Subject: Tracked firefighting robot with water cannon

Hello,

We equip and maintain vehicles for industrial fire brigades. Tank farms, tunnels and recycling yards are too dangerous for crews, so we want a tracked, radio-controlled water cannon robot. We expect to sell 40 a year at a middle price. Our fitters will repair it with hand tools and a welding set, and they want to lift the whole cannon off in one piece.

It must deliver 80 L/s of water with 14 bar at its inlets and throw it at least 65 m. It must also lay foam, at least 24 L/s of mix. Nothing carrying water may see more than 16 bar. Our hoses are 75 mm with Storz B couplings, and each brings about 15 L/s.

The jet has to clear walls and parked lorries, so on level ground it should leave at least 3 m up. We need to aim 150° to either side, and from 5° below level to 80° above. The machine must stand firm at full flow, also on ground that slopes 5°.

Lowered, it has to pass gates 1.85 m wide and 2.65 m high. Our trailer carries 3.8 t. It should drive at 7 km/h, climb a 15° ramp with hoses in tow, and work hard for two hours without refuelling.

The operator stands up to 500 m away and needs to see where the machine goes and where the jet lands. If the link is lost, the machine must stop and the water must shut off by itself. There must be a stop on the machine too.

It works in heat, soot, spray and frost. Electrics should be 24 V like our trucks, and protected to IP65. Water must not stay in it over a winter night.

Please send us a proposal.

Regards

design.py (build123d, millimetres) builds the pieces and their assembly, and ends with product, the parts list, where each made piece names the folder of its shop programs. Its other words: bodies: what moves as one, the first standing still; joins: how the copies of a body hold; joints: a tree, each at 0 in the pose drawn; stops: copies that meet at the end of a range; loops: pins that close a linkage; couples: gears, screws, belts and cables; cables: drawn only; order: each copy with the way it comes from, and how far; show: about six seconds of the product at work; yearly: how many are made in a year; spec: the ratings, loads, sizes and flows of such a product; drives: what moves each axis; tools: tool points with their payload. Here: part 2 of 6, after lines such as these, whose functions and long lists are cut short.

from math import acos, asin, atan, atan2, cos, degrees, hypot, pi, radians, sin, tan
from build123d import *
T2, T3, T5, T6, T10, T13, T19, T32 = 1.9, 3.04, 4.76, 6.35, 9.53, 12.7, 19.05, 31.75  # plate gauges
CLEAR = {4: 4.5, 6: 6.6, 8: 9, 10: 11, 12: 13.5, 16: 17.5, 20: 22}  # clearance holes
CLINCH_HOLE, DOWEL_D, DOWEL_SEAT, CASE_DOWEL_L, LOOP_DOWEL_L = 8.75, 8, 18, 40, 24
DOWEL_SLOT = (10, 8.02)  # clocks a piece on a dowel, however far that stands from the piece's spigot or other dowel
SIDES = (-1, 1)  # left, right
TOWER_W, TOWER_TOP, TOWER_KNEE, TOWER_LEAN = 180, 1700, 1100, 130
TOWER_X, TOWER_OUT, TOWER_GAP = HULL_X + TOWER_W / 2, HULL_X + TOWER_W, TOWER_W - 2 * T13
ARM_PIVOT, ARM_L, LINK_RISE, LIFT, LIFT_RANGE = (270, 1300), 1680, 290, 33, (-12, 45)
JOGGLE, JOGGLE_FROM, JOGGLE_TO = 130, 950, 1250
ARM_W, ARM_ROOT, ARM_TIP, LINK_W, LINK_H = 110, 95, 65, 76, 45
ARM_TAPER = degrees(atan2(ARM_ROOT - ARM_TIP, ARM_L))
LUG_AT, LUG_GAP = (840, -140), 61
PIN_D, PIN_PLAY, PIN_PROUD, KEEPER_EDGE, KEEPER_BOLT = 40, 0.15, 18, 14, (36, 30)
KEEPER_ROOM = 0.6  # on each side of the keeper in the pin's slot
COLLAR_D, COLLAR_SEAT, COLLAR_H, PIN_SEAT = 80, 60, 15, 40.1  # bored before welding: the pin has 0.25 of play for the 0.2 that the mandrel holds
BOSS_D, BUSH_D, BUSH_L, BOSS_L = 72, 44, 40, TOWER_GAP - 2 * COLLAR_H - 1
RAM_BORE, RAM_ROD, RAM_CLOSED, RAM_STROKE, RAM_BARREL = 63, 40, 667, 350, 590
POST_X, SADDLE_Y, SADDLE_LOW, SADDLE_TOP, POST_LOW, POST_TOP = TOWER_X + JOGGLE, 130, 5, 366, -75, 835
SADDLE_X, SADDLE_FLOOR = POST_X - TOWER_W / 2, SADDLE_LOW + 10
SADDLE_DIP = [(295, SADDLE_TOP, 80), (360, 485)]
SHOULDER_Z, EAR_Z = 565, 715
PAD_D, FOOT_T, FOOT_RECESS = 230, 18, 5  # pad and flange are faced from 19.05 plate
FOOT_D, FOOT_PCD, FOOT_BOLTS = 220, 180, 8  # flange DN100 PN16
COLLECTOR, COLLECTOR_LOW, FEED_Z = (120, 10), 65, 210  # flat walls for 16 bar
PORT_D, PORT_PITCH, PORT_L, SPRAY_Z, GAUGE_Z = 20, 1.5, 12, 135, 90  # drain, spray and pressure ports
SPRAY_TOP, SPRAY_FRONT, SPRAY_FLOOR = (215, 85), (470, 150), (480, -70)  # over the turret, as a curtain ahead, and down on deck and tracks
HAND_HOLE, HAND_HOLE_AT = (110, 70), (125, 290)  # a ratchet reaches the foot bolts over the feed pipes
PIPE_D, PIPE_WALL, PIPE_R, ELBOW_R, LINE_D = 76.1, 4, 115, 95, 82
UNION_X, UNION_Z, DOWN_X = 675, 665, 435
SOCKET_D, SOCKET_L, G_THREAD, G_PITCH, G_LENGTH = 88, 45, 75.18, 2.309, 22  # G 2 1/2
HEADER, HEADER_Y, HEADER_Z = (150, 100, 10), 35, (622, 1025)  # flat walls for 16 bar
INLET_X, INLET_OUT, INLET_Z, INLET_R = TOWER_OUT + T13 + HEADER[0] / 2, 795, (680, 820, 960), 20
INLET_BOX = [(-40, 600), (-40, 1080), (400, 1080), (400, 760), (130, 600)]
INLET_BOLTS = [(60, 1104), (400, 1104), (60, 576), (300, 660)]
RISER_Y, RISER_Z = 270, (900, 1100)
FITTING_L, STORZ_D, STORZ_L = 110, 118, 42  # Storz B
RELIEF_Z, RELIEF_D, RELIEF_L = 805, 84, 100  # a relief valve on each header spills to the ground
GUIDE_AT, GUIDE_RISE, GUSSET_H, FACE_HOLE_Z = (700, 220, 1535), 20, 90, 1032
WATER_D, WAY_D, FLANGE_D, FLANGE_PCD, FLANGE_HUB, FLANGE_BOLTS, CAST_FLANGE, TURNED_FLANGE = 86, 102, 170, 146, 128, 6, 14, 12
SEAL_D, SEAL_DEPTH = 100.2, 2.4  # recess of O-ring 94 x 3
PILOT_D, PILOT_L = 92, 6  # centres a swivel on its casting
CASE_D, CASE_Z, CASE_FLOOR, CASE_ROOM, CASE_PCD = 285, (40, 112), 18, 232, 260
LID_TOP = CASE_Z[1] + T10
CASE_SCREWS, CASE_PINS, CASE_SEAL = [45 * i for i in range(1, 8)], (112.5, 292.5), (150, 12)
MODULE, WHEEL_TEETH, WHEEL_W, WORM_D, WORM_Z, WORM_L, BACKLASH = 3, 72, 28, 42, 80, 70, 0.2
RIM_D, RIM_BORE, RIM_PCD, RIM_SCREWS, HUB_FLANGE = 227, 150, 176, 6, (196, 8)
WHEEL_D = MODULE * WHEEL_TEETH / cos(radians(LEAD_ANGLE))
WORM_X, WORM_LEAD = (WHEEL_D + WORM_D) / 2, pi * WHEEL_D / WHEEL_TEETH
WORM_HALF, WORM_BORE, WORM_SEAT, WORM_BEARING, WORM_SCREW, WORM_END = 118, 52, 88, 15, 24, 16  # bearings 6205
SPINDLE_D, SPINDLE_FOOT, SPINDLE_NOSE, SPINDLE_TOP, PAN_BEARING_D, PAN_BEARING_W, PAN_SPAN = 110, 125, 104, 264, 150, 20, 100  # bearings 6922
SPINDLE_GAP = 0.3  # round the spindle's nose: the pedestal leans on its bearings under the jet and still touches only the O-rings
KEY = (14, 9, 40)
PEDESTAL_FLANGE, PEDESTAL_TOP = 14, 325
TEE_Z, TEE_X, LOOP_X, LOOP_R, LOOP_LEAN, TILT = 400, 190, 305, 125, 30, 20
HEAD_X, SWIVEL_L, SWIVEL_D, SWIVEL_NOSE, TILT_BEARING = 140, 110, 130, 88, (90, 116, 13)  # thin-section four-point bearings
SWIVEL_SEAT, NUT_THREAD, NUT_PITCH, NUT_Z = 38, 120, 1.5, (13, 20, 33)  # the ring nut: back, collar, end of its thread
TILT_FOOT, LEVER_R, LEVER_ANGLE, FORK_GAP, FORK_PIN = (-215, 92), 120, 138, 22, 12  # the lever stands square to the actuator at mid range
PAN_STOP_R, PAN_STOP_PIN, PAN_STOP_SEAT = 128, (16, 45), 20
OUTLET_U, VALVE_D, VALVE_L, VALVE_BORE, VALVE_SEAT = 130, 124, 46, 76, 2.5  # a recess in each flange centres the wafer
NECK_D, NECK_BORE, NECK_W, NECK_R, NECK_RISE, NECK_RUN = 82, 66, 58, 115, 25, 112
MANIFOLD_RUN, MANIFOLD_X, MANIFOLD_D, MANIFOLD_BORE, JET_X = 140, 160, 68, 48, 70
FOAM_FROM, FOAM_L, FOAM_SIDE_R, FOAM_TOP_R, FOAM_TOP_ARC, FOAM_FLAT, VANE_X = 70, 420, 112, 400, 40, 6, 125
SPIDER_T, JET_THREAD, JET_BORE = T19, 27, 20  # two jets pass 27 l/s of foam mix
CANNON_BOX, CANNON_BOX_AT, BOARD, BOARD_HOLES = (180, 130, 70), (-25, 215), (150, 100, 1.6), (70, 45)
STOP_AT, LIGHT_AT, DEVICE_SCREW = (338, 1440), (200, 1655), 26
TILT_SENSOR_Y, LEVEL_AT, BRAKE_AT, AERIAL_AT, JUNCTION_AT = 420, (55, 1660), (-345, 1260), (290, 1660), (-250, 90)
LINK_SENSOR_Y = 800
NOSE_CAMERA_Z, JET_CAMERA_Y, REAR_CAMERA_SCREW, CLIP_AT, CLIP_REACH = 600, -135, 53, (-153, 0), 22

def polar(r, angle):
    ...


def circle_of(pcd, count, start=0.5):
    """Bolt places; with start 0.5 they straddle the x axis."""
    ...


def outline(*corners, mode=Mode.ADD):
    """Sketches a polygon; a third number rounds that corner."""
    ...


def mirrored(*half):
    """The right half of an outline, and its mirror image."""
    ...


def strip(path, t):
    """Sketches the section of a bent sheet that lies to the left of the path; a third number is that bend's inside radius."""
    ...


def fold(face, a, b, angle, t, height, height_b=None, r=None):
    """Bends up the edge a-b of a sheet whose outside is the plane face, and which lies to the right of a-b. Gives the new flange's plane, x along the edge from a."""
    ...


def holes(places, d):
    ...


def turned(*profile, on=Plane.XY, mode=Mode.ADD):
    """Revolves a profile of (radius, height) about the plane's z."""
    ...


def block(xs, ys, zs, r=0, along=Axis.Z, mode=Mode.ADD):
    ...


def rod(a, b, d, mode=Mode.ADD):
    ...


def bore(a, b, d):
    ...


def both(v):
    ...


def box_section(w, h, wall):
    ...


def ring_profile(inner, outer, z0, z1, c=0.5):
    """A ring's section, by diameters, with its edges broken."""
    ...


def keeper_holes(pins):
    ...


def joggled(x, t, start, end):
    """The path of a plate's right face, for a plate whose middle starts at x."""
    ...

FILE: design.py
def beam_side(root, tip, t):
    with BuildPart() as side:
        with BuildSketch():
            strip(joggled(0, t, -root - 5, ARM_L + tip + 5), t)
        extrude(amount=root + 5, both=True)
        with BuildSketch(Plane.YZ):
            outline((-root, -root, root - 8), (0, -root), (ARM_L, -tip), (ARM_L + tip, -tip, tip - 8), (ARM_L + tip, tip, tip - 8), (ARM_L, tip), (0, root), (-root, root, root - 8))
            holes([(0, 0), (ARM_L, 0)], BOSS_D + 0.4)
        extrude(amount=2 * JOGGLE, both=True, mode=Mode.INTERSECT)
    return side.part


def beam_chord(w):
    """Sketches the top or bottom plate of a beam."""
    edge = [(0, 10), (0, JOGGLE_FROM, 40), (JOGGLE, JOGGLE_TO, 40), (JOGGLE, ARM_L - 10)]
    outline(*[(x + w / 2, *rest) for x, *rest in edge], *[(x - w / 2, *rest) for x, *rest in reversed(edge)])


def make_arm_side():
    return beam_side(ARM_ROOT, ARM_TIP, T10)


def make_arm_chord():
    with BuildPart() as chord:
        with BuildSketch():
            beam_chord(ARM_W + 16)
            holes([(0, TILT_SENSOR_Y + dy) for dy in both(DEVICE_SCREW + 14)], 6)
        extrude(amount=T10 / 2, both=True)
    return chord.part


GUIDE_PLACES = [(0, 500), (JOGGLE, ARM_L - 220)]


def make_harness_guide():
    """A hoop on the left arm, to which the harness is tied"""
    half = ARM_W / 2 + 8
    with BuildPart() as guide:
        with BuildSketch(Plane.XZ):
            outline((half, 0), (half, 34, 10), (-half, 34, 10), (-half, 0), (6 - half, 0), (6 - half, 26, 4), (half - 6, 26, 4), (half - 6, 0))
        extrude(amount=T6 / 2, both=True)
    return guide.part


def make_link_side():
    return beam_side(LINK_H, LINK_H, T6)


def make_link_chord():
    with BuildPart() as chord:
        with BuildSketch():
            beam_chord(LINK_W + 12)
            holes([(0, LINK_SENSOR_Y + dy) for dy in both(DEVICE_SCREW + 14)], 6)
        extrude(amount=T6 / 2, both=True)
    return chord.part


def make_ram_lug():
    """About the rod's pin"""
    def underside(dy):
        return dy, (LUG_AT[0] + dy) * tan(radians(ARM_TAPER)) - ARM_ROOT - T10 / cos(radians(ARM_TAPER)) - LUG_AT[1]
    with BuildPart() as lug:
        with BuildSketch(Plane.YZ):
            outline(underside(-100), (-35, -48, 40), (35, -48, 40), underside(105))
            Circle(PIN_SEAT / 2, mode=Mode.SUBTRACT)
            keeper_holes([(0, 0)])
        extrude(amount=T19 / 2, both=True)
    return lug.part


BOSS_PROFILE = ring_profile(BUSH_D, BOSS_D, -BOSS_L / 2, BOSS_L / 2, 1)
ROD_PIN_L = LUG_GAP + 2 * T19


def make_pivot_boss():
    with BuildPart() as boss:
        turned(*BOSS_PROFILE)
    return boss.part


def pin_profile(length):
    r = (PIN_D - PIN_PLAY) / 2
    return [(0, -length), (r - 1.5, -length), (r, 3 - length), (r, PIN_PROUD - 1), (r - 1, PIN_PROUD), (0, PIN_PROUD)]


def pin(length):
    """z = 0 at the plate that carries the keeper, whose edge lies in the slot."""
    with BuildPart() as part:
        turned(*pin_profile(length))
        block(both(PIN_D), (KEEPER_EDGE, PIN_D), (-KEEPER_ROOM, T6 + KEEPER_ROOM), mode=Mode.SUBTRACT)
    return part.part


def make_pivot_pin():
    return pin(TOWER_W)


def make_rod_pin():
    return pin(ROD_PIN_L)


def make_pin_keeper():
    with BuildPart() as keeper:
        with BuildSketch():
            outline(*mirrored((KEEPER_BOLT[0] + 16, KEEPER_EDGE + 0.1, 4), (KEEPER_BOLT[0] + 16, KEEPER_BOLT[1] + 15, 10)))
            holes([(x, KEEPER_BOLT[1]) for x in both(KEEPER_BOLT[0])], CLEAR[10])
        extrude(amount=T6)
    return keeper.part


def make_ram_barrel():
    """Along y from its foot pin, with the load-holding valve and the pipe to the gland end."""
    with BuildPart() as barrel:
        rod((-BOSS_L / 2, 0, 0), (BOSS_L / 2, 0, 0), 70)
        block(both(28), (0, 60), both(28))
        rod((0, 50, 0), (0, RAM_BARREL, 0), RAM_BORE + 12)
        rod((0, RAM_BARREL - 45, 0), (0, RAM_BARREL, 0), RAM_BORE + 20)
        block(both(22), (70, 175), (-66, -30), 4)
        rod((0, 170, -48), (0, RAM_BARREL - 60, -48), 12)
        block(both(12), (RAM_BARREL - 75, RAM_BARREL - 50), (-58, -30))
        bore((0, 90, 0), (0, RAM_BARREL - 95, 0), RAM_BORE)
        bore((0, 90, 0), (0, RAM_BARREL, 0), RAM_ROD + 0.1)
        bore((-BOSS_L, 0, 0), (BOSS_L, 0, 0), PIN_D + 0.02)
    return barrel.part


def make_ram_rod():
    """Along -y from its eye."""
    tail = 94 - RAM_CLOSED
    with BuildPart() as ram:
        rod((0.5 - LUG_GAP / 2, 0, 0), (LUG_GAP / 2 - 0.5, 0, 0), 70)
        rod((0, 0, 0), (0, tail, 0), RAM_ROD)
        rod((0, tail, 0), (0, tail + 50, 0), RAM_BORE - 0.1)
        bore((-LUG_GAP, 0, 0), (LUG_GAP, 0, 0), PIN_D + 0.02)
    return ram.part


# ======== Saddle, about the middle of the arm tips' pins
POST_PINS = [(0, 0), (0, LINK_RISE)]
FOOT_HOLES = circle_of(FOOT_PCD, FOOT_BOLTS)


def make_saddle_back():
    with BuildPart() as plate:
        with BuildSketch(Plane.XZ):
            outline(*mirrored((SADDLE_X - 90, SADDLE_LOW, 20), (SADDLE_X - 60, POST_LOW + 15, 8), (SADDLE_X, POST_LOW + 15), (SADDLE_X, SHOULDER_Z), (SADDLE_DIP[1][0] + 15, SHOULDER_Z, 12), (*SADDLE_DIP[1], 60), SADDLE_DIP[0]))
        extrude(amount=T10 / 2, both=True)
    return plate.part


def make_saddle_front():
    with BuildPart() as plate:
        with BuildSketch(Plane.XZ):
            outline(*mirrored((SADDLE_X, SADDLE_LOW), (SADDLE_X, EAR_Z), (SADDLE_DIP[1][0], EAR_Z, 190), (*SADDLE_DIP[1], 60), SADDLE_DIP[0]))
            holes(mirrored(SPRAY_FRONT), PORT_D)
            with Locations(*mirrored(HAND_HOLE_AT)):
                SlotOverall(*HAND_HOLE, mode=Mode.SUBTRACT)
            holes([(JUNCTION_AT[0] + dx, JUNCTION_AT[1]) for dx in both(DEVICE_SCREW + 44)], 6)
            with Locations(JUNCTION_AT):
                SlotOverall(100, 44, mode=Mode.SUBTRACT)
        extrude(amount=T10 / 2, both=True)
    return plate.part


HARNESS_HOLE, HARNESS_HOLE_D = (-215, -70), 32


def make_saddle_top():
    (x0, z0, r), (x1, z1) = SADDLE_DIP
    with BuildPart() as top:
        with BuildSketch(Plane.XZ):
            strip([(x1 - 11, z1 - 20), (x0, z0, r), (-x0, z0, r), (11 - x1, z1 - 20)], T10)
        extrude(amount=SADDLE_Y - T10, both=True)
        with Locations((0, 0, z0)):
            Hole(PAD_D / 2 - 7, T10)
        with Locations(*[(x, y, z0) for x, y in mirrored(SPRAY_TOP)]):
            Hole(PORT_D / 2, T10)
        with Locations((*HARNESS_HOLE, z0)):
            Hole(HARNESS_HOLE_D / 2, T10)
    return top.part


def make_pan_stop():
    """Stands beside the pad, in the way of the pin under the gear case"""
    near, top = PAD_D / 2 + 6, FOOT_T + CASE_Z[0] - 6
    with BuildPart() as stop:
        with BuildSketch(Plane.XZ):
            outline((near, 0), (near + 50, 0), (near + 24, top, 5), (near, top))
        extrude(amount=T19 / 2, both=True)
    return stop.part


def make_saddle_floor():
    with BuildPart() as floor:
        with BuildSketch():
            Rectangle(2 * SADDLE_X, 2 * (SADDLE_Y - T10))
            with GridLocations(560, 0, 2, 1):  # drains and hand holes
                SlotOverall(240, 100, mode=Mode.SUBTRACT)
            holes([(0, 0), *[(x, y) for x, y in FOOT_HOLES if abs(y) > abs(x)]], 44)  # a socket reaches the drain valve and the foot bolts
            holes(mirrored(SPRAY_FLOOR), PORT_D)
        extrude(amount=T10)
    return floor.part


POST_PORT, POST_PORT_D = (0, 145), 70


def make_post_inner():
    with BuildPart() as plate:
        with BuildSketch(Plane.YZ):
            outline((-SADDLE_Y - 8, POST_LOW, 30), (SADDLE_Y + 8, POST_LOW, 30), (SADDLE_Y + 8, EAR_Z, 8), (70, EAR_Z, 20), (55, SHOULDER_Z, 20), (-SADDLE_Y - 8, SHOULDER_Z, 8))
            holes(POST_PINS, COLLAR_SEAT + 0.4)
            holes([POST_PORT], POST_PORT_D)
        extrude(amount=T13 / 2, both=True)
    return plate.part


def make_post_outer():
    with BuildPart() as plate:
        with BuildSketch(Plane.YZ):
            outline((-110, POST_LOW, 30), (SADDLE_Y + 8, POST_LOW, 30), (SADDLE_Y + 8, 690, 40), (15, POST_TOP + 45, 45), (-85, 690, 40), (-85, 440, 40), (-110, 380, 40))
            holes(POST_PINS, COLLAR_SEAT + 0.4)
            keeper_holes(POST_PINS)
            holes([(18, POST_TOP - 50)], 36)  # lifting eye
        extrude(amount=T13 / 2, both=True)
    return plate.part


def make_post_web():
    with BuildPart() as web:
        with BuildSketch(Plane.XZ):
            outline(*mirrored((TOWER_GAP / 2, POST_LOW + 30), (TOWER_GAP / 2, 680)))
        extrude(amount=T10 / 2, both=True)
    return web.part


# ======== Water lines
def sealed_face(z, way):
    """The bore's mouth with its O-ring recess, from the face at z into the metal."""
    return [(SEAL_D / 2, z), (SEAL_D / 2, z + way * SEAL_DEPTH)]


PAD_PROFILE = [(WATER_D / 2, 0), (PAD_D / 2, 0), (PAD_D / 2, FOOT_T - 1), (PAD_D / 2 - 1, FOOT_T), *sealed_face(FOOT_T, -1), (WATER_D / 2, FOOT_T - SEAL_DEPTH)]
COLLECTOR_PORTS = [(-1, SPRAY_Z), (1, SPRAY_Z), (-1, GAUGE_Z)]


def make_cannon_pad():
    with BuildPart() as pad:
        turned(*PAD_PROFILE)
        with Locations(*[(x, y, FOOT_T) for x, y in FOOT_HOLES]):
            Hole(CLEAR[16] / 2)
    return pad.part


def make_collector():
    side, wall = COLLECTOR
    with BuildPart() as collector:
        with BuildSketch():
            box_section(side, side, wall)
        extrude(amount=SADDLE_TOP - COLLECTOR_LOW)
        bore((-side, 0, FEED_Z - COLLECTOR_LOW), (side, 0, FEED_Z - COLLECTOR_LOW), PIPE_D - 2 * PIPE_WALL)
        for way, z in COLLECTOR_PORTS:
            bore((0, 0, z - COLLECTOR_LOW), (way * side, 0, z - COLLECTOR_LOW), PORT_D)
    return collector.part


def make_collector_cap():
    side, wall = COLLECTOR
    with BuildPart() as cap:
        with BuildSketch():
            RectangleRounded(side - wall, side - wall, 1.5 * wall)
            Circle(PORT_D / 2, mode=Mode.SUBTRACT)
        extrude(amount=T10)
    return cap.part


SPRAY_TAIL, SPRAY_OUTLETS, DISTRIBUTOR_L, GAUGE_L = 28, circle_of(22, 3, 0), 50, 70


def port_stud():
    """The thread and hexagon of a fitting that seats on z = 0."""
    with BuildSketch() as hexagon:
        RegularPolygon(13.5, 6, major_radius=False)
    extrude(hexagon.sketch, 10)
    rod((0, 0, -PORT_L), (0, 0, 0), PORT_D)


def make_drain_valve():
    """At a waterway's lowest point; drawn shut, as it is under pressure"""
    with BuildPart() as valve:
        port_stud()
        rod((0, 0, 10), (0, 0, 30), 22)
        bore((0, 0, -PORT_L), (0, 0, 12), 12)
        bore((0, 0, 18), (0, 0, 30), 12)
    return valve.part


def make_spray_distributor():
    """Its strainer and outlets are left undrawn"""
    with BuildPart() as distributor:
        port_stud()
        turned((0, 10), (18, 10), (18, DISTRIBUTOR_L, 1), (0, DISTRIBUTOR_L))
        bore((0, 0, -PORT_L), (0, 0, DISTRIBUTOR_L - 10), 12)
    return distributor.part


def make_spray_nozzle():
    with BuildPart() as nozzle:
        port_stud()
        turned((0, -SPRAY_TAIL), (5, -SPRAY_TAIL), (5, 0), (10, 0), (10, 22, 6), (0, 22))
        bore((0, 0, -SPRAY_TAIL), (0, 0, 18), 6)
        bore((0, 0, 0), (0, 0, 22), 2)
    return nozzle.part


def make_pressure_transmitter():
    with BuildPart() as transmitter:
        port_stud()
        turned((0, 10), (11, 10), (11, GAUGE_L - 14), (6, GAUGE_L - 12), (6, GAUGE_L), (0, GAUGE_L))
        bore((0, 0, -PORT_L), (0, 0, 5), 4)
    return transmitter.part


def pipe_section(plane):
    with BuildSketch(plane) as section:
        Circle(PIPE_D / 2)
        Circle(PIPE_D / 2 - PIPE_WALL, mode=Mode.SUBTRACT)
    return section.sketch


FEED_PATH = [(COLLECTOR[0] / 2, FEED_Z), (DOWN_X, FEED_Z), (DOWN_X, UNION_Z), (UNION_X - ELBOW_R, UNION_Z)]
RISER_PATH = [(HEADER_Y + HEADER[1] / 2, RISER_Z[0]), (RISER_Y, RISER_Z[0]), (RISER_Y, RISER_Z[1])]


def make_feed_pipe():
    with BuildPart() as pipe:
        with BuildLine(Plane.XZ) as path:
            FilletPolyline(*FEED_PATH, radius=PIPE_R)
        sweep(pipe_section(Plane((FEED_PATH[0][0], 0, FEED_Z), z_dir=(1, 0, 0))), path.line)
    return pipe.part


def make_riser_pipe():
    with BuildPart() as pipe:
        with BuildLine(Plane.YZ) as path:
            FilletPolyline(*RISER_PATH, radius=PIPE_R)
        sweep(pipe_section(Plane((0, *RISER_PATH[0]), z_dir=(0, 1, 0))), path.line)
    return pipe.part


def make_weld_elbow():
    """EN 10253 elbow: in along z, out along x."""
    with BuildPart() as elbow:
        revolve(pipe_section(Plane.XY), Axis((ELBOW_R, 0, 0), (0, 1, 0)), 90)
    return elbow.part


SOCKET_PROFILE = [(PIPE_D / 2 - PIPE_WALL, 0), (PIPE_D / 2 + 1, 0), (SOCKET_D / 2, 5), (SOCKET_D / 2, SOCKET_L - 1), (SOCKET_D / 2 - 1, SOCKET_L), (G_THREAD / 2, SOCKET_L),
                  (G_THREAD / 2, SOCKET_L - G_LENGTH - 8), (PIPE_D / 2 - PIPE_WALL, SOCKET_L - G_LENGTH - 8)]


def make_threaded_socket():
    with BuildPart() as socket:
        turned(*SOCKET_PROFILE)
    return socket.part


def make_inlet_header():
    w, deep, wall = HEADER
    with BuildPart() as header:
        with BuildSketch(Plane.XY.offset(HEADER_Z[0])):
            box_section(*HEADER)
        extrude(amount=HEADER_Z[1] - HEADER_Z[0])
        for way, z in [(1, RISER_Z[0]), (1, RELIEF_Z), *[(-1, z) for z in INLET_Z]]:
            bore((0, 0, z), (0, way * deep, z), PIPE_D - 2 * PIPE_WALL)
    return header.part


def make_relief_valve():
    """Drawn shut; its spring and poppet guide are left undrawn"""
    r = RELIEF_D / 2
    with BuildPart() as valve:
        turned((0, -G_LENGTH), (G_THREAD / 2, -G_LENGTH), (G_THREAD / 2, 0), (r, 0), (r, RELIEF_L - 22, 3), (0, RELIEF_L - 22))
        with BuildSketch(Plane.XY.offset(RELIEF_L)):
            RegularPolygon(35, 8, major_radius=False)
        extrude(amount=-22)
        bore((0, 0, -G_LENGTH), (0, 0, 5), 52)
        bore((0, 0, 13), (0, 0, RELIEF_L), 62)
        bore((0, 0, 5), (0, 0, 13), 4)  # empties the bend above the poppet
    return valve.part


def make_header_cap():
    w, deep, wall = HEADER
    with BuildPart() as cap:
        with BuildSketch():
            RectangleRounded(w - wall, deep - wall, 1.5 * wall)
        extrude(amount=T10)
    return cap.part


def make_header_floor():
    """Thick enough that the drain valve's thread ends below the inside"""
    w, deep, wall = HEADER
    with BuildPart() as floor:
        with BuildSketch():
            RectangleRounded(w - wall, deep - wall, 1.5 * wall)
            Circle(PORT_D / 2, mode=Mode.SUBTRACT)
        extrude(amount=T13)
    return floor.part


def make_inlet_plate():
    (rear, low), (_, high), (front, _), (_, knee), _ = INLET_BOX
    with BuildPart() as plate:
        with BuildSketch(Plane.YZ):
            outline((rear, low), (rear, high), (15, high), (35, high + 45, 15), (front + 22, high + 45, 20), (front + 22, knee - 30, 20), (320, 632, 20), (90, low - 45, 15), (35, low - 45, 15), (15, low))
            holes(INLET_BOLTS, CLEAR[12])
        extrude(amount=T13 / 2, both=True)
    return plate.part


INLET_DEEP = INLET_OUT - TOWER_OUT - T13
FACE_SCREW_X, FACE_SCREW_EDGE = (-55, 64), 19
FACE_SCREWS = [(x, z) for x in FACE_SCREW_X for z in (INLET_BOX[0][1] + FACE_SCREW_EDGE, INLET_BOX[1][1] - FACE_SCREW_EDGE)]


def make_inlet_cover(side):
    """Its outer face lies at x = 0."""
    bend = INLET_R + T3
    (rear, low), (_, high), (front, _), (_, knee), (heel, _) = INLET_BOX
    corners = [(rear + T3, high - bend), (front - bend, high - bend), (front - bend, knee + 13), (heel - 6, low + bend), (rear + T3, low + bend)]
    with BuildPart() as cover:
        with BuildSketch(Plane.YZ):
            outline(*corners)
        extrude(amount=T3)
        flanges = []
        for a, b in zip(corners, corners[1:]):
            relief = (Vector(b) - Vector(a)).normalized() * 2
            flanges.append(fold(Plane.YZ, Vector(a) + relief * (a[0] > rear + T3), Vector(b) - relief * (b[0] > rear + T3), 90, T3, INLET_DEEP - bend, r=INLET_R))
        with BuildSketch(flanges[2]):  # the relief valve comes through the sloping underside
            with Locations(((Vector(corners[3]) - Vector(corners[2])).length, INLET_OUT - INLET_X - bend)):
                SlotCenterToCenter(130, RELIEF_D + 8)
        extrude(amount=T3, mode=Mode.SUBTRACT)
        with BuildSketch(Plane.XY.offset(high)):
            with Locations((INLET_OUT - INLET_X + 50, RISER_Y)):
                SlotCenterToCenter(100, PIPE_D + 6)
        extrude(amount=-T3, mode=Mode.SUBTRACT)
        with BuildSketch(Plane.XY.offset(low)):  # a socket reaches the header's drain valve
            with Locations((INLET_OUT - INLET_X, HEADER_Y)):
                Circle(22)
        extrude(amount=T3, mode=Mode.SUBTRACT)
        if side > 0:
            mirror(about=Plane.YZ, mode=Mode.REPLACE)
    return cover.part


def make_inlet_face():
    (_, low), (_, high), *_ = INLET_BOX
    inner, outer = -HEADER[0] / 2, INLET_OUT - INLET_X
    with BuildPart() as face:
        with BuildSketch(Plane.XZ):
            outline((inner, low), (outer, low, INLET_R + T3), (outer, high, INLET_R + T3), (inner, high))
            holes([(0, z) for z in INLET_Z], SOCKET_D + 1)
            holes([(0, FACE_HOLE_Z)], 10)
            holes(FACE_SCREWS, CLEAR[6])
        extrude(amount=T3 / 2, both=True)
    return face.part


def make_inlet_bar():
    """Lies in the cover's mouth and takes two of the face's screws; z from the cover's outside"""
    inner, outer = -HEADER[0] / 2, INLET_OUT - INLET_X - T3
    with BuildPart() as bar:
        with BuildSketch(Plane.XZ):
            outline((inner, T3), (outer, T3, INLET_R + 1), (outer, FACE_SCREW_EDGE + 12), (inner, FACE_SCREW_EDGE + 12))
            holes([(x, FACE_SCREW_EDGE) for x in FACE_SCREW_X], 6)
        extrude(amount=T6 / 2, both=True)
    return bar.part


TAIL_D, TAIL_START, TAIL_L = 75, STORZ_L + 20, 190


def storz_pair():
    """Storz B on G 2 1/2, with a non-return flap that stands open, and the half that is locked into it: the two are drawn as one"""
    r = STORZ_D / 2
    turned((32, -G_LENGTH), (G_THREAD / 2, -G_LENGTH), (G_THREAD / 2, 0), (46, 0), (48, 12), (r - 6, 16), (r - 6, STORZ_L - 1), (r - 9, STORZ_L), (r - 6, STORZ_L + 1), (r - 6, TAIL_START), (32, TAIL_START))
    for z, height in ((29, 24), (STORZ_L + 11, 18)):
        with Locations((0, 0, z)):
            with PolarLocations(r - 5, 6):
                Box(12, 12, height)
    block(both(26), (20, 23), (-18, 30))


def make_capped_coupling():
    with BuildPart() as coupling:
        storz_pair()
        turned((0, TAIL_START), (42, TAIL_START), (36, TAIL_START + 10, 4), (12, TAIL_START + 12), (10, TAIL_START + 20), (0, TAIL_START + 20))
    return coupling.part


def make_storz_coupling():
    with BuildPart() as coupling:
        storz_pair()
        turned((32, TAIL_START), (TAIL_D / 2, TAIL_START), (TAIL_D / 2, TAIL_START + 68), (TAIL_D / 2 - 2, TAIL_START + 70), (32, TAIL_START + 70))
    return coupling.part


def make_hose_end():
    """The end of a 75 mm lay-flat hose in its guard sleeve, crimped on the coupling's tail."""
    with BuildPart() as end:
        turned((TAIL_D / 2, TAIL_START), (46, TAIL_START), (43, TAIL_L, 4), (TAIL_D / 2, TAIL_L))
    return end.part


def make_line_fitting():
    """The swivel nipple and ferrule on each end of a braided water line."""
    with BuildPart() as fitting:
        turned((31, -G_LENGTH), (G_THREAD / 2, -G_LENGTH), (G_THREAD / 2, 0), (40, 0), (40, 50), (45, 54), (45, FITTING_L - 3), (42, FITTING_L), (31, FITTING_L))
        with BuildSketch(Plane.XY.offset(0)):
            RegularPolygon(46, 8, major_radius=False, rotation=22.5)
            Circle(31, mode=Mode.SUBTRACT)
        extrude(amount=24)
        turned(*ring_profile(70, 100, 38, 52, 2))  # the swivel's collar and its lugs
        with Locations((0, 0, 45)):
            with PolarLocations(52, 2):
                Box(12, 16, 10)
    return fitting.part


# ======== Cannon foot and pan drive, z from the saddle's pad
WHEEL_LOW, UPPER_BEARING_TOP = WORM_Z - WHEEL_W / 2, LID_TOP + PAN_SPAN
CLIP_GROOVE, PAN_SEAL_Z = (106, 4.15), (238, 254)
WEEP_Z, WEEP_D = 248, 5  # what passes the upper O-ring leaves here, and the lower one keeps it from the bearings
SPINDLE_PROFILE = [(WATER_D / 2, FOOT_T - FOOT_RECESS), (SPINDLE_FOOT / 2 - 1, FOOT_T - FOOT_RECESS), (SPINDLE_FOOT / 2, FOOT_T - FOOT_RECESS + 1), (SPINDLE_FOOT / 2, WHEEL_LOW - 4), (SPINDLE_FOOT / 2 - 1.5, WHEEL_LOW),
                   (SPINDLE_D / 2, WHEEL_LOW), (SPINDLE_D / 2, UPPER_BEARING_TOP + 9), (SPINDLE_D / 2 - 1, UPPER_BEARING_TOP + 10), (SPINDLE_NOSE / 2 - SPINDLE_GAP, UPPER_BEARING_TOP + 10),
                   (SPINDLE_NOSE / 2 - SPINDLE_GAP, SPINDLE_TOP - 3), (SPINDLE_NOSE / 2 - SPINDLE_GAP - 1, SPINDLE_TOP), (WATER_D / 2, SPINDLE_TOP)]
GLAND_W, GLAND_DEPTH = 4.15, 2.5  # groove of a 3 mm O-ring that turns
SPINDLE_GROOVES = [(CLIP_GROOVE[0], UPPER_BEARING_TOP, CLIP_GROOVE[1]), *[(SPINDLE_NOSE - 2 * GLAND_DEPTH, z, GLAND_W) for z in (*PAN_SEAL_Z, WEEP_Z - GLAND_W / 2)]]
KEY_Z, KEY_DEPTH = WHEEL_LOW + 5 + KEY[2] / 2, 5.5


def grooves(cuts):
    for d, z, w in cuts:
        turned((d / 2, z), (d, z), (d, z + w), (d / 2, z + w), mode=Mode.SUBTRACT)


def make_pan_spindle():
    with BuildPart() as spindle:
        turned(*SPINDLE_PROFILE)
        grooves(SPINDLE_GROOVES)
        with BuildSketch(Plane.YZ.offset(SPINDLE_D / 2 - KEY_DEPTH)):
            with Locations((0, KEY_Z)):
                SlotOverall(KEY[2], KEY[0], rotation=90)
        extrude(amount=KEY[1], mode=Mode.SUBTRACT)
    return spindle.part


FOOT_PROFILE = [(WATER_D / 2, 0), (FOOT_D / 2 - 1, 0), (FOOT_D / 2, 1), (FOOT_D / 2, FOOT_T), (SPINDLE_FOOT / 2 + 0.1, FOOT_T), (SPINDLE_FOOT / 2 + 0.1, FOOT_T - FOOT_RECESS), (WATER_D / 2, FOOT_T - FOOT_RECESS)]


def make_foot_flange():
    """Its own turned face closes on the O-ring. It is bolted from inside the saddle, so the cannon comes off whole"""
    with BuildPart() as flange:
        turned(*FOOT_PROFILE)
        with Locations(*[(x, y, FOOT_T) for x, y in FOOT_HOLES]):
            Hole(8)
    return flange.part


WHEEL_HUB, KEYWAY_TO = 126, SPINDLE_D / 2 + KEY[1] - KEY_DEPTH + 0.3
RIM_TOP, RIM_SEAT_R = WHEEL_LOW + WHEEL_W, RIM_BORE / 2 - 0.015
HUB_TOP, RIM_HOLES, RIM_DOWEL = RIM_TOP + HUB_FLANGE[1], circle_of(RIM_PCD, RIM_SCREWS, 0), (0, RIM_PCD / 2)
WHEEL_HUB_PROFILE = [(SPINDLE_D / 2 + 1, WHEEL_LOW), (RIM_SEAT_R - 1, WHEEL_LOW), (RIM_SEAT_R, WHEEL_LOW + 1), (RIM_SEAT_R, RIM_TOP), (HUB_FLANGE[0] / 2, RIM_TOP), (HUB_FLANGE[0] / 2, HUB_TOP - 1),
                     (HUB_FLANGE[0] / 2 - 1, HUB_TOP), (WHEEL_HUB / 2, HUB_TOP, 3), (WHEEL_HUB / 2, LID_TOP), (SPINDLE_D / 2 + 1, LID_TOP), (SPINDLE_D / 2 + 0.035, LID_TOP - 1), (SPINDLE_D / 2 + 0.035, WHEEL_LOW + 1)]


def make_wheel_hub():
    """Keyed to the spindle; carries the worm wheel's rim on a spigot, with six screws and a dowel in a radial slot"""
    with BuildPart() as hub:
        turned(*WHEEL_HUB_PROFILE)
        block((0, KEYWAY_TO), both(KEY[0] / 2), (0, LID_TOP), mode=Mode.SUBTRACT)
        with Locations(*[(x, y, HUB_TOP) for x, y in RIM_HOLES]):
            Hole(CLEAR[8] / 2, HUB_FLANGE[1])
        with BuildSketch(Plane.XY.offset(HUB_TOP)):
            with Locations(RIM_DOWEL):
                SlotOverall(*DOWEL_SLOT, rotation=90)
        extrude(amount=-HUB_FLANGE[1], mode=Mode.SUBTRACT)
    return hub.part


def wheel_flank(h, side):
    """Root, middle and tip of the flank that the worm's thread generates, h above the worm's axis."""
    r, flare, points = WHEEL_D / 2, tan(radians(20)), []
    root, tip = ((WORM_D / 2 + 1.25 * MODULE) ** 2 - h ** 2) ** 0.5, WORM_X - RIM_D / 2
    for u in (root, (root + tip) / 2, tip):  # from the worm's axis toward the wheel's
        worm_r, x = hypot(u, h), WORM_X - u
        on_thread = side * (WORM_LEAD / 4 + BACKLASH / 2 - (worm_r - WORM_D / 2) * flare) + WORM_LEAD * atan2(h, u) / (2 * pi)
        in_mesh = (r - x) / (side * flare * u / worm_r + WORM_LEAD * h / (2 * pi * worm_r ** 2))
        points.append(polar(hypot(x, in_mesh), degrees(atan2(in_mesh, x) - (in_mesh - on_thread) / r)))
    return points


def make_worm_wheel():
    """A throated rim: its teeth wrap the worm by 84 degrees and touch it along lines, with 250 MPa at the rated torque"""
    with BuildPart() as gap:
        for h in [(WHEEL_W / 2 + 1) * i / 2 for i in range(-2, 3)]:
            with BuildSketch(Plane.XY.offset(WORM_Z + h)):
                with BuildLine():
                    before, after = (wheel_flank(h, side) for side in SIDES)
                    ThreePointArc(*before)
                    Line(before[-1], after[-1])
                    ThreePointArc(*after[::-1])
                    Line(after[0], before[0])
                make_face()
        loft()
    with BuildPart() as wheel:
        with BuildSketch(Plane.XZ):
            outline(*ring_profile(RIM_BORE, RIM_D, WHEEL_LOW, RIM_TOP, 1))
            holes([(WORM_X, WORM_Z)], WORM_D - 2 * MODULE)
        revolve(axis=Axis.Z)
        with Locations(*[Rot(0, 0, 360 * (i + 0.5) / WHEEL_TEETH) for i in range(WHEEL_TEETH)]):
            add(gap.part, mode=Mode.SUBTRACT)
        for places, d in ((RIM_HOLES, 8), ([RIM_DOWEL], DOWEL_D)):
            with Locations(*[(x, y, RIM_TOP) for x, y in places]):
                Hole(d / 2, WHEEL_W)
    return wheel.part


WORM_TOP, WORM_ROOT, WORM_SHANK = WORM_D / 2 + MODULE, WORM_D / 2 - 1.25 * MODULE, 31
WORM_GAP = WORM_LEAD / 2 - 2.5 * MODULE * tan(radians(20)) + 0.05  # width of the groove's floor
WORM_TIP, WORM_FLAT = WORM_HALF + 30, 6

WORM_PROFILE = [(0, -WORM_SEAT - WORM_BEARING), (11.5, -WORM_SEAT - WORM_BEARING), (12.5, 1 - WORM_SEAT - WORM_BEARING), (12.5, -WORM_SEAT), (WORM_SHANK / 2, -WORM_SEAT), (WORM_SHANK / 2, -WORM_L / 2),
                (WORM_TOP, -WORM_L / 2), (WORM_TOP, WORM_L / 2), (WORM_SHANK / 2, WORM_L / 2), (WORM_SHANK / 2, WORM_SEAT), (12.5, WORM_SEAT), (12.5, WORM_SEAT + WORM_BEARING - 1),
                (11.5, WORM_SEAT + WORM_BEARING), (WORM_END / 2 - 0.02, WORM_SEAT + WORM_BEARING), (WORM_END / 2 - 0.02, WORM_TIP - 1), (WORM_END / 2 - 1, WORM_TIP), (0, WORM_TIP)]


def make_worm():
    """One right-hand start; its lead angle of 4 degrees locks the pan."""
    mouth = WORM_GAP / 2 + (WORM_TOP + 0.5 - WORM_ROOT) * tan(radians(20))
    with BuildSketch(Plane.XZ) as section:
        outline((WORM_ROOT, -WORM_GAP / 2), (WORM_TOP + 0.5, -mouth), (WORM_TOP + 0.5, mouth), (WORM_ROOT, WORM_GAP / 2))
    one_turn = Solid.sweep(section.sketch.face(), Edge.make_helix(WORM_LEAD, WORM_LEAD, WORM_ROOT), is_frenet=True)
    with BuildPart() as worm:
        turned(*WORM_PROFILE, on=Plane.XY.rotated((0, 0, 90)))
        for i in range(-5, 5):
            add(one_turn.moved(Pos(0, 0, i * WORM_LEAD)), mode=Mode.SUBTRACT)
        block((WORM_FLAT, WORM_END), both(WORM_END), (WORM_HALF, WORM_TIP), mode=Mode.SUBTRACT)
    return worm.part


BULGE_X, EAR_X = WORM_X + 40, FORK_GAP / 2 + 10
CASE_HOLES = [polar(CASE_PCD / 2, angle) for angle in CASE_SCREWS]
CASE_DOWELS = [polar(CASE_PCD / 2, angle) for angle in CASE_PINS]  # they set the worm's centre distance
BULGE_HOLES = [(BULGE_X - 7, y) for y in both(60)]
GREASE_AT = (BULGE_X + 4, 0, WORM_Z)
WORM_HOLES = [(x, z) for x in both(WORM_SCREW) for z in both(WORM_SCREW)]
CASE_THREAD, WORM_THREAD, WORM_ROOM, WORM_SEAT_L = 20, 14, 50, WORM_HALF - WORM_SEAT + 1


def case_outline():
    Circle(CASE_D / 2)
    outline((0, -WORM_HALF), (BULGE_X + 4, -WORM_HALF, 6), (BULGE_X + 4, WORM_HALF, 6), (0, WORM_HALF))


def case_plan():
    with BuildSketch() as plan:
        case_outline()
        outline(*mirrored((EAR_X, 0), (EAR_X, TILT_FOOT[0] - 18, 3)))
        fillet([v for v in plan.vertices() if abs(hypot(v.X, v.Y) - CASE_D / 2) < 0.01], 12)
        with Locations((0, TILT_FOOT[0])):
            SlotOverall(90, FORK_GAP, rotation=90, mode=Mode.SUBTRACT)
    return plan.sketch


def make_gear_case():
    low, high = CASE_Z
    with BuildPart() as case:
        extrude(case_plan().moved(Pos(0, 0, low)), high - low)
        bore((0, 0, high), (0, 0, low + CASE_FLOOR), CASE_ROOM)
        bore((0, 0, high), (0, 0, low + CASE_FLOOR - CASE_SEAL[1]), CASE_SEAL[0])
        bore((0, 0, high), (0, 0, low), SPINDLE_FOOT + 2)
        bore((-PAN_STOP_R, 0, low), (-PAN_STOP_R, 0, low + PAN_STOP_SEAT), PAN_STOP_PIN[0])
        bore(GREASE_AT, (WORM_X, 0, WORM_Z), 6)
        bore((WORM_X, -WORM_HALF, WORM_Z), (WORM_X, WORM_HALF, WORM_Z), WORM_ROOM)
        bore((-EAR_X, *TILT_FOOT), (EAR_X, *TILT_FOOT), FORK_PIN)
        with Locations(*[(x, y, high) for x, y in CASE_HOLES]):
            Hole(4, CASE_THREAD)
        with Locations(*[(x, y, high) for x, y in CASE_DOWELS]):
            Hole(DOWEL_D / 2, DOWEL_SEAT)
        with Locations(*[(x, y, high) for x, y in BULGE_HOLES]):
            Hole(3, WORM_THREAD - 4)
        for end in SIDES:
            bore((WORM_X, end * WORM_HALF, WORM_Z), (WORM_X, end * (WORM_HALF - WORM_SEAT_L), WORM_Z), WORM_BORE)
            for x, z in WORM_HOLES:
                bore((WORM_X + x, end * WORM_HALF, WORM_Z + z), (WORM_X + x, end * (WORM_HALF - WORM_THREAD), WORM_Z + z), 6)
    return case.part


def box_screws(size):
    """An enclosure's fixing holes, on its middle line."""
    return [(x, 0) for x in both(size[0] / 2 - 40)]


def make_case_lid():
    """Holds the lower pan bearing up against the water's thrust, and carries the driver box."""
    (x, y), (w, deep, _) = CANNON_BOX_AT, CANNON_BOX
    with BuildPart() as lid:
        with BuildSketch():
            case_outline()
            outline((x - w / 2, 0), (x + w / 2, 0), (x + w / 2, y + deep / 2, 12), (x - w / 2, y + deep / 2, 12))
            outline((0, -20), (0, 20), (CLIP_AT[0] - 12, 20, 10), (CLIP_AT[0] - 12, -20, 10))
            Circle(PAN_BEARING_D / 2 - 5, mode=Mode.SUBTRACT)
            holes(CASE_HOLES + CASE_DOWELS, CLEAR[8])
            holes(BULGE_HOLES, CLEAR[6])
            holes([CLIP_AT, *[(x + u, y + v) for u, v in box_screws(CANNON_BOX)]], 6)
        extrude(amount=T10)
    return lid.part


CAP_REACH = WORM_HALF - WORM_SEAT - WORM_BEARING
CAP_PROFILE = [(21, -CAP_REACH), (WORM_BORE / 2 - 1, -CAP_REACH), (WORM_BORE / 2 - 0.05, 1 - CAP_REACH), (WORM_BORE / 2 - 0.05, 0), (41, 0), (41, 5), (40, 6), (0, 6), (0, 4 - CAP_REACH), (21, 4 - CAP_REACH)]


def make_worm_cap():
    with BuildPart() as cap:
        turned(*CAP_PROFILE)
        with Locations(*[(x, y, 6) for x, y in WORM_HOLES]):
            Hole(CLEAR[6] / 2, 6)
    return cap.part


PAN_CAN, PAN_GEARBOX = (70, 115), 40


def make_pan_motor():
    """Parallel-shaft gear motor about its hollow output; y forward, the can lies back beside the pedestal."""
    x, z = PAN_CAN
    with BuildPart() as motor:
        with BuildSketch(Plane.XZ):
            with Locations((x / 2, z / 2)):
                SlotCenterToCenter(hypot(x, z), 86, rotation=degrees(atan2(z, x)))
        extrude(amount=-PAN_GEARBOX)
        block((x - 52, x + 52), (-185, 0), (z - 52, z + 52), 24, Axis.Y)
        rod((0, 0, 0), (0, -CAP_REACH, 0), WORM_BORE - 0.1)
        bore((0, -CAP_REACH, 0), (0, 4 - CAP_REACH, 0), 42)
        bore((0, -CAP_REACH, 0), (0, PAN_GEARBOX - 6, 0), 26)
        bore((0, 0, 0), (0, PAN_GEARBOX - 6, 0), 30.1)
        for u, v in WORM_HOLES:
            bore((u, 0, v), (u, PAN_GEARBOX, v), CLEAR[6])
    return motor.part


def make_pan_motor_output():
    with BuildPart() as output:
        with BuildSketch(Plane.XY.offset(WORM_HALF + 0.2)):
            Circle(WORM_END / 2)
            outline((WORM_FLAT + 0.02, -WORM_END), (WORM_END, -WORM_END), (WORM_END, WORM_END), (WORM_FLAT + 0.02, WORM_END), mode=Mode.SUBTRACT)
        socket = extrude(amount=PAN_GEARBOX - 6.4, mode=Mode.PRIVATE)
        rod((0, 0, WORM_HALF + 0.2), (0, 0, WORM_HALF + PAN_GEARBOX - 6.2), 30)
        add(socket, mode=Mode.SUBTRACT)
    return output.part


PAN_SPACER_PROFILE = ring_profile(SPINDLE_D + 0.3, SPINDLE_FOOT - 3, LID_TOP + PAN_BEARING_W, UPPER_BEARING_TOP - PAN_BEARING_W)


def make_pan_spacer():
    with BuildPart() as spacer:
        turned(*PAN_SPACER_PROFILE)
    return spacer.part


PEDESTAL_OUTSIDE = [(CASE_D / 2, LID_TOP), (CASE_D / 2, LID_TOP + PEDESTAL_FLANGE), (118, LID_TOP + PEDESTAL_FLANGE), (92, LID_TOP + PEDESTAL_FLANGE + 2, 15), (88, UPPER_BEARING_TOP + 15, 60),
                    (WAY_D / 2 + 4, PEDESTAL_TOP - 25, 50), (WAY_D / 2 + 3, PEDESTAL_TOP)]
PEDESTAL_SEATS = [(WATER_D / 2, SPINDLE_TOP + 3), (SPINDLE_NOSE / 2, SPINDLE_TOP + 3), (SPINDLE_NOSE / 2, UPPER_BEARING_TOP + 15), (SPINDLE_NOSE / 2 + 1, UPPER_BEARING_TOP + 12),
                  (PAN_BEARING_D / 2 - 5, UPPER_BEARING_TOP + 12), (PAN_BEARING_D / 2 - 5, UPPER_BEARING_TOP), (PAN_BEARING_D / 2, UPPER_BEARING_TOP), (PAN_BEARING_D / 2, LID_TOP + 1), (PAN_BEARING_D / 2 + 1, LID_TOP)]


def make_pedestal():
    with BuildPart() as pedestal:
        turned(*PEDESTAL_OUTSIDE, (WATER_D / 2, PEDESTAL_TOP), *PEDESTAL_SEATS)
        with Locations(*[(x, y, LID_TOP + PEDESTAL_FLANGE) for x, y in CASE_HOLES]):
            Hole(CLEAR[8] / 2, PEDESTAL_FLANGE)
        with Locations(*[(x, y, LID_TOP + PEDESTAL_FLANGE) for x, y in CASE_DOWELS]):
            Hole(DOWEL_D / 2, PEDESTAL_FLANGE)
        bore((0, -CASE_D, WEEP_Z), (0, CASE_D, WEEP_Z), WEEP_D)
    return pedestal.part


# ======== Cast waterways: each lies in its parting plane, z = 0. A mouth is the plane of a flange's face.
FLANGE_HOLES, STRADDLED_HOLES = circle_of(FLANGE_PCD, FLANGE_BOLTS, 0), circle_of(FLANGE_PCD, FLANGE_BOLTS)
BRANCH = TEE_Z - PEDESTAL_TOP
NECK_BEND = 90 - NECK_RISE
NECK_CORNER = NECK_R * tan(radians(NECK_BEND / 2))
NECK_END = Vector(0, NECK_CORNER) + Vector(polar(NECK_CORNER + NECK_RUN, NECK_RISE))


def mouth(at, way):
    return Plane(origin=at, z_dir=way, x_dir=(0, 0, 1))


def cast_flange(face, pipe):
    turned((0, 0), (FLANGE_D / 2, 0), (FLANGE_D / 2, -CAST_FLANGE), (FLANGE_HUB / 2, -CAST_FLANGE), (FLANGE_HUB / 2, -CAST_FLANGE - 5), (pipe / 2 + 1, -CAST_FLANGE - 12, 6), (pipe / 2 - 1, -CAST_FLANGE - 22),
           (0, -CAST_FLANGE - 22), on=face)


def flange_holes(face, d, places=FLANGE_HOLES):
    for x, y in places:
        bore(face.from_local_coords((x, y, 0)), face.from_local_coords((x, y, -CAST_FLANGE)), d)


def recess(face, d, depth):
    bore(face.origin, face.origin - face.z_dir * depth, d)


def swivel_seat(face):
    """Takes a swivel's pilot, with the O-ring round it."""
    recess(face, SEAL_D, SEAL_DEPTH)
    recess(face, PILOT_D, PILOT_L + 1)


def valve_seat(face):
    recess(face, VALVE_D + 0.1, VALVE_SEAT)


def swept(path, d):
    """A round bar along the straights and bends of a path."""
    with BuildPart() as bar:
        for edge in path:
            with BuildSketch(Plane(edge @ 0, (0, 0, 1), edge % 0)):
                Circle(d / 2)
            if edge.geom_type == GeomType.LINE:
                extrude(amount=edge.length)
            else:
                revolve(axis=Axis(edge.arc_center, (edge % 0).cross(edge % 0.1)), revolution_arc=degrees(edge.length / edge.radius))
    return bar.part


def tee_body(half, d, branch, branch_d, blend):
    """A run along x with a branch along y, blended where they meet."""
    with BuildPart() as tee:
        rod((-half, 0, 0), (half, 0, 0), d)
        rod((0, 0, 0), (0, branch, 0), branch_d)
        fillet([e for e in tee.edges() if e.geom_type not in (GeomType.LINE, GeomType.CIRCLE)], blend)
    return tee.part


LOWER_TEE_MOUTHS = [mouth((side * TEE_X, 0, 0), (side, 0, 0)) for side in SIDES]
UPPER_TEE_MOUTHS = [*[mouth((side * HEAD_X, 0, 0), (side, 0, 0)) for side in SIDES], mouth((0, OUTLET_U, 0), (0, 1, 0))]
LOOP_MOUTHS = [mouth((TEE_X, 0, 0), (-1, 0, 0)), mouth((HEAD_X + SWIVEL_L, 2 * LOOP_R, 0), (-1, 0, 0))]
NECK_MOUTH = mouth(NECK_END, (*polar(1, NECK_RISE), 0))
MANIFOLD_MOUTH = mouth((0, -MANIFOLD_RUN, 0), (0, -1, 0))
RUN_D, RUN_BORE = WAY_D + 6, WATER_D + 2
LOOP_DOWELS = circle_of(FLANGE_PCD, 2)  # they bring both ends of the tilt axis in line
TEE_DOWELS = [[polar(FLANGE_PCD / 2, angle + side * LOOP_LEAN) for angle in both(90)] for side in SIDES]


def lower_tee_blank():
    with BuildPart() as tee:
        add(tee_body(TEE_X, RUN_D, -BRANCH, WAY_D, 12))
        for face in LOWER_TEE_MOUTHS:
            cast_flange(face, RUN_D)
    return tee.part


def make_lower_tee():
    with BuildPart() as tee:
        add(lower_tee_blank())
        bore((-TEE_X, 0, 0), (TEE_X, 0, 0), RUN_BORE)
        bore((0, 0, 0), (0, -BRANCH, 0), WATER_D - 2)
        for face, dowels in zip(LOWER_TEE_MOUTHS, TEE_DOWELS):
            recess(face, SEAL_D, SEAL_DEPTH)
            flange_holes(face, 8, STRADDLED_HOLES)
            flange_holes(face, DOWEL_D, dowels)
    return tee.part


def upper_tee_blank():
    with BuildPart() as tee:
        add(tee_body(HEAD_X, RUN_D, OUTLET_U, WAY_D - 6, 12))
        turned((0, 0), (NECK_D / 2 + 6, 0), (NECK_D / 2 + 3, NECK_W), (0, NECK_W))
        for face, pipe in zip(UPPER_TEE_MOUTHS, (RUN_D, RUN_D, WAY_D - 6)):
            cast_flange(face, pipe)
    return tee.part


def make_upper_tee():
    """y along the jet; the foam branch leaves upward."""
    with BuildPart() as tee:
        add(upper_tee_blank())
        bore((-HEAD_X, 0, 0), (HEAD_X, 0, 0), RUN_BORE)
        bore((0, 0, 0), (0, OUTLET_U, 0), VALVE_BORE + 2)
        bore((0, 0, 0), (0, 0, NECK_W), NECK_BORE)
        for face, seat in zip(UPPER_TEE_MOUTHS, (swivel_seat, swivel_seat, valve_seat)):
            seat(face)
            flange_holes(face, 8)
    return tee.part


def loop_path(past=0):
    low, high = (LOOP_X, 0), (LOOP_X, 2 * LOOP_R)
    return [Edge.make_line((TEE_X - past, 0), low), Edge.make_three_point_arc(low, (LOOP_X + LOOP_R, LOOP_R), high), Edge.make_line(high, (HEAD_X + SWIVEL_L - past, 2 * LOOP_R))]


def loop_blank():
    with BuildPart() as loop:
        add(swept(loop_path(), WAY_D))
        for face in LOOP_MOUTHS:
            cast_flange(face, WAY_D)
    return loop.part


def make_loop():
    with BuildPart() as loop:
        add(loop_blank())
        add(swept(loop_path(), WATER_D - 2), mode=Mode.SUBTRACT)
        for face, d in zip(LOOP_MOUTHS, (CLEAR[8], 8)):
            flange_holes(face, d)
        with BuildSketch(LOOP_MOUTHS[0]):
            with Locations(LOOP_DOWELS[0]):
                SlotOverall(*DOWEL_SLOT, rotation=90)
        extrude(amount=-CAST_FLANGE, mode=Mode.SUBTRACT)
        flange_holes(LOOP_MOUTHS[0], DOWEL_D, LOOP_DOWELS[1:])
        swivel_seat(LOOP_MOUTHS[1])
    return loop.part


def neck_path(past=0):
    bend = Edge.make_tangent_arc((0, 0), (0, 1), NECK_END - NECK_MOUTH.z_dir * NECK_RUN)
    lead = [Edge.make_line((0, -past), (0, 0))] if past else []
    return [*lead, bend, Edge.make_line(bend @ 1, NECK_END + NECK_MOUTH.z_dir * past)]


def neck_blank():
    with BuildPart() as neck:
        add(swept(neck_path(), NECK_D))
        cast_flange(NECK_MOUTH, NECK_D)
    return neck.part


def make_foam_neck():
    with BuildPart() as neck:
        add(neck_blank())
        add(swept(neck_path(), NECK_BORE), mode=Mode.SUBTRACT)
        flange_holes(NECK_MOUTH, 8, STRADDLED_HOLES)
        valve_seat(NECK_MOUTH)
    return neck.part


STEM_D, STEM_BORE = MANIFOLD_D - 6, MANIFOLD_BORE - 4
JET_WAY = Vector(0, *polar(1, -NECK_RISE))


def manifold_blank():
    with BuildPart() as manifold:
        add(tee_body(MANIFOLD_X, MANIFOLD_D, -MANIFOLD_RUN, STEM_D, 10))
        cast_flange(MANIFOLD_MOUTH, NECK_D + 2)
        turned((0, -35), (NECK_D / 2, -35), (STEM_D / 2, -70), (0, -70), on=MANIFOLD_MOUTH)
    return manifold.part


def manifold_way(past=0):
    with BuildPart() as way:
        rod((-MANIFOLD_X - past, 0, 0), (MANIFOLD_X + past, 0, 0), MANIFOLD_BORE)
        turned((0, past), (NECK_BORE / 2, past), (NECK_BORE / 2, -32), (STEM_BORE / 2, -68), (STEM_BORE / 2, -MANIFOLD_RUN), (0, -MANIFOLD_RUN), on=MANIFOLD_MOUTH)
    return way.part


def make_foam_manifold():
    with BuildPart() as manifold:
        add(manifold_blank())
        add(manifold_way(), mode=Mode.SUBTRACT)
        flange_holes(MANIFOLD_MOUTH, CLEAR[8])
        valve_seat(MANIFOLD_MOUTH)
        for x in both(JET_X):
            bore((x, 0, 0), Vector(x, 0, 0) + JET_WAY * MANIFOLD_D, JET_THREAD)
    return manifold.part


PLUG_PROFILE = [(0, 0), (MANIFOLD_D / 2, 0), (MANIFOLD_D / 2, 6), (MANIFOLD_D / 2 - 5, 14), (MANIFOLD_D / 2 - 16, 19), (0, 19)]


def make_manifold_end():
    with BuildPart() as end:
        turned(*PLUG_PROFILE)
    return end.part


def make_foam_jet():
    r = MANIFOLD_D / 2
    with BuildPart() as jet:
        rod((0, 0, r - 14), (0, 0, r), JET_THREAD)
        with BuildSketch(Plane.XY.offset(r)):
            RegularPolygon(16, 6, major_radius=False)
        extrude(amount=12)
        turned((0, r + 12), (15, r + 12), (13, r + 34), (0, r + 34))
        bore((0, 0, 0), (0, 0, r + 34), JET_BORE)
    return jet.part


def foam_oval():
    """The barrel's inside from its seam: four rolled arcs with short flats between."""
    arcs = [(FOAM_SIDE_R, 180 - FOAM_TOP_ARC), (FOAM_TOP_R, FOAM_TOP_ARC)] * 2
    heading = FOAM_TOP_ARC / 2
    at = Vector(polar(FOAM_TOP_R, heading - 90)) + Vector(0, FOAM_TOP_R - FOAM_HALF_H) + Vector(polar(FOAM_FLAT / 2, heading))
    path, run = [tuple(at + Vector(polar(0.2, heading)))[:2]], FOAM_FLAT / 2
    for r, angle in arcs:
        lead = r * tan(radians(angle / 2))
        at += Vector(polar(run + lead, heading))
        path.append((at.X, at.Y, r))
        heading, run = heading + angle, lead + FOAM_FLAT
    return [*path, tuple(at + Vector(polar(run - FOAM_FLAT / 2 - 0.2, heading)))[:2]]


FOAM_HALF_H = FOAM_TOP_R - (FOAM_TOP_R - FOAM_SIDE_R) * cos(radians(FOAM_TOP_ARC / 2)) + FOAM_FLAT * sin(radians(FOAM_TOP_ARC / 2))


def make_foam_barrel():
    with BuildPart() as barrel:
        with BuildSketch(Plane.XZ.offset(-FOAM_FROM)):
            strip(foam_oval()[::-1], T2)
        extrude(amount=-FOAM_L)
    return barrel.part


def vane_height(x):
    return FOAM_HALF_H - FOAM_TOP_R + (FOAM_TOP_R ** 2 - (x + T3 / 2) ** 2) ** 0.5 - 0.05


def make_barrel_stay():
    """Stands in the barrel as a vane, and reaches back to the manifold."""
    h = vane_height(VANE_X)
    with BuildPart() as stay:
        with BuildSketch(Plane.YZ):
            outline((0, -50, 5), (FOAM_FROM - 10, -h), (FOAM_FROM + 160, -h), (FOAM_FROM + 160, h), (FOAM_FROM - 10, h), (0, 50, 5))
            Circle(MANIFOLD_D / 2 + 0.2, mode=Mode.SUBTRACT)
        extrude(amount=T3 / 2, both=True)
    return stay.part


def make_barrel_vane():
    with BuildPart() as vane:
        with BuildSketch(Plane.YZ):
            with Locations((FOAM_FROM + 70, 0)):
                Rectangle(120, 2 * vane_height(0))
        extrude(amount=T3 / 2, both=True)
    return vane.part


# ======== Tilt swivels and lever: z outward from the upper tee's flange
SWIVEL_BORE, SWIVEL_SEAL_Z, SPIGOT_END = 74, 80, 100
SEAT_END, PILOT_R = SWIVEL_SEAT + TILT_BEARING[2], PILOT_D / 2 - 0.04
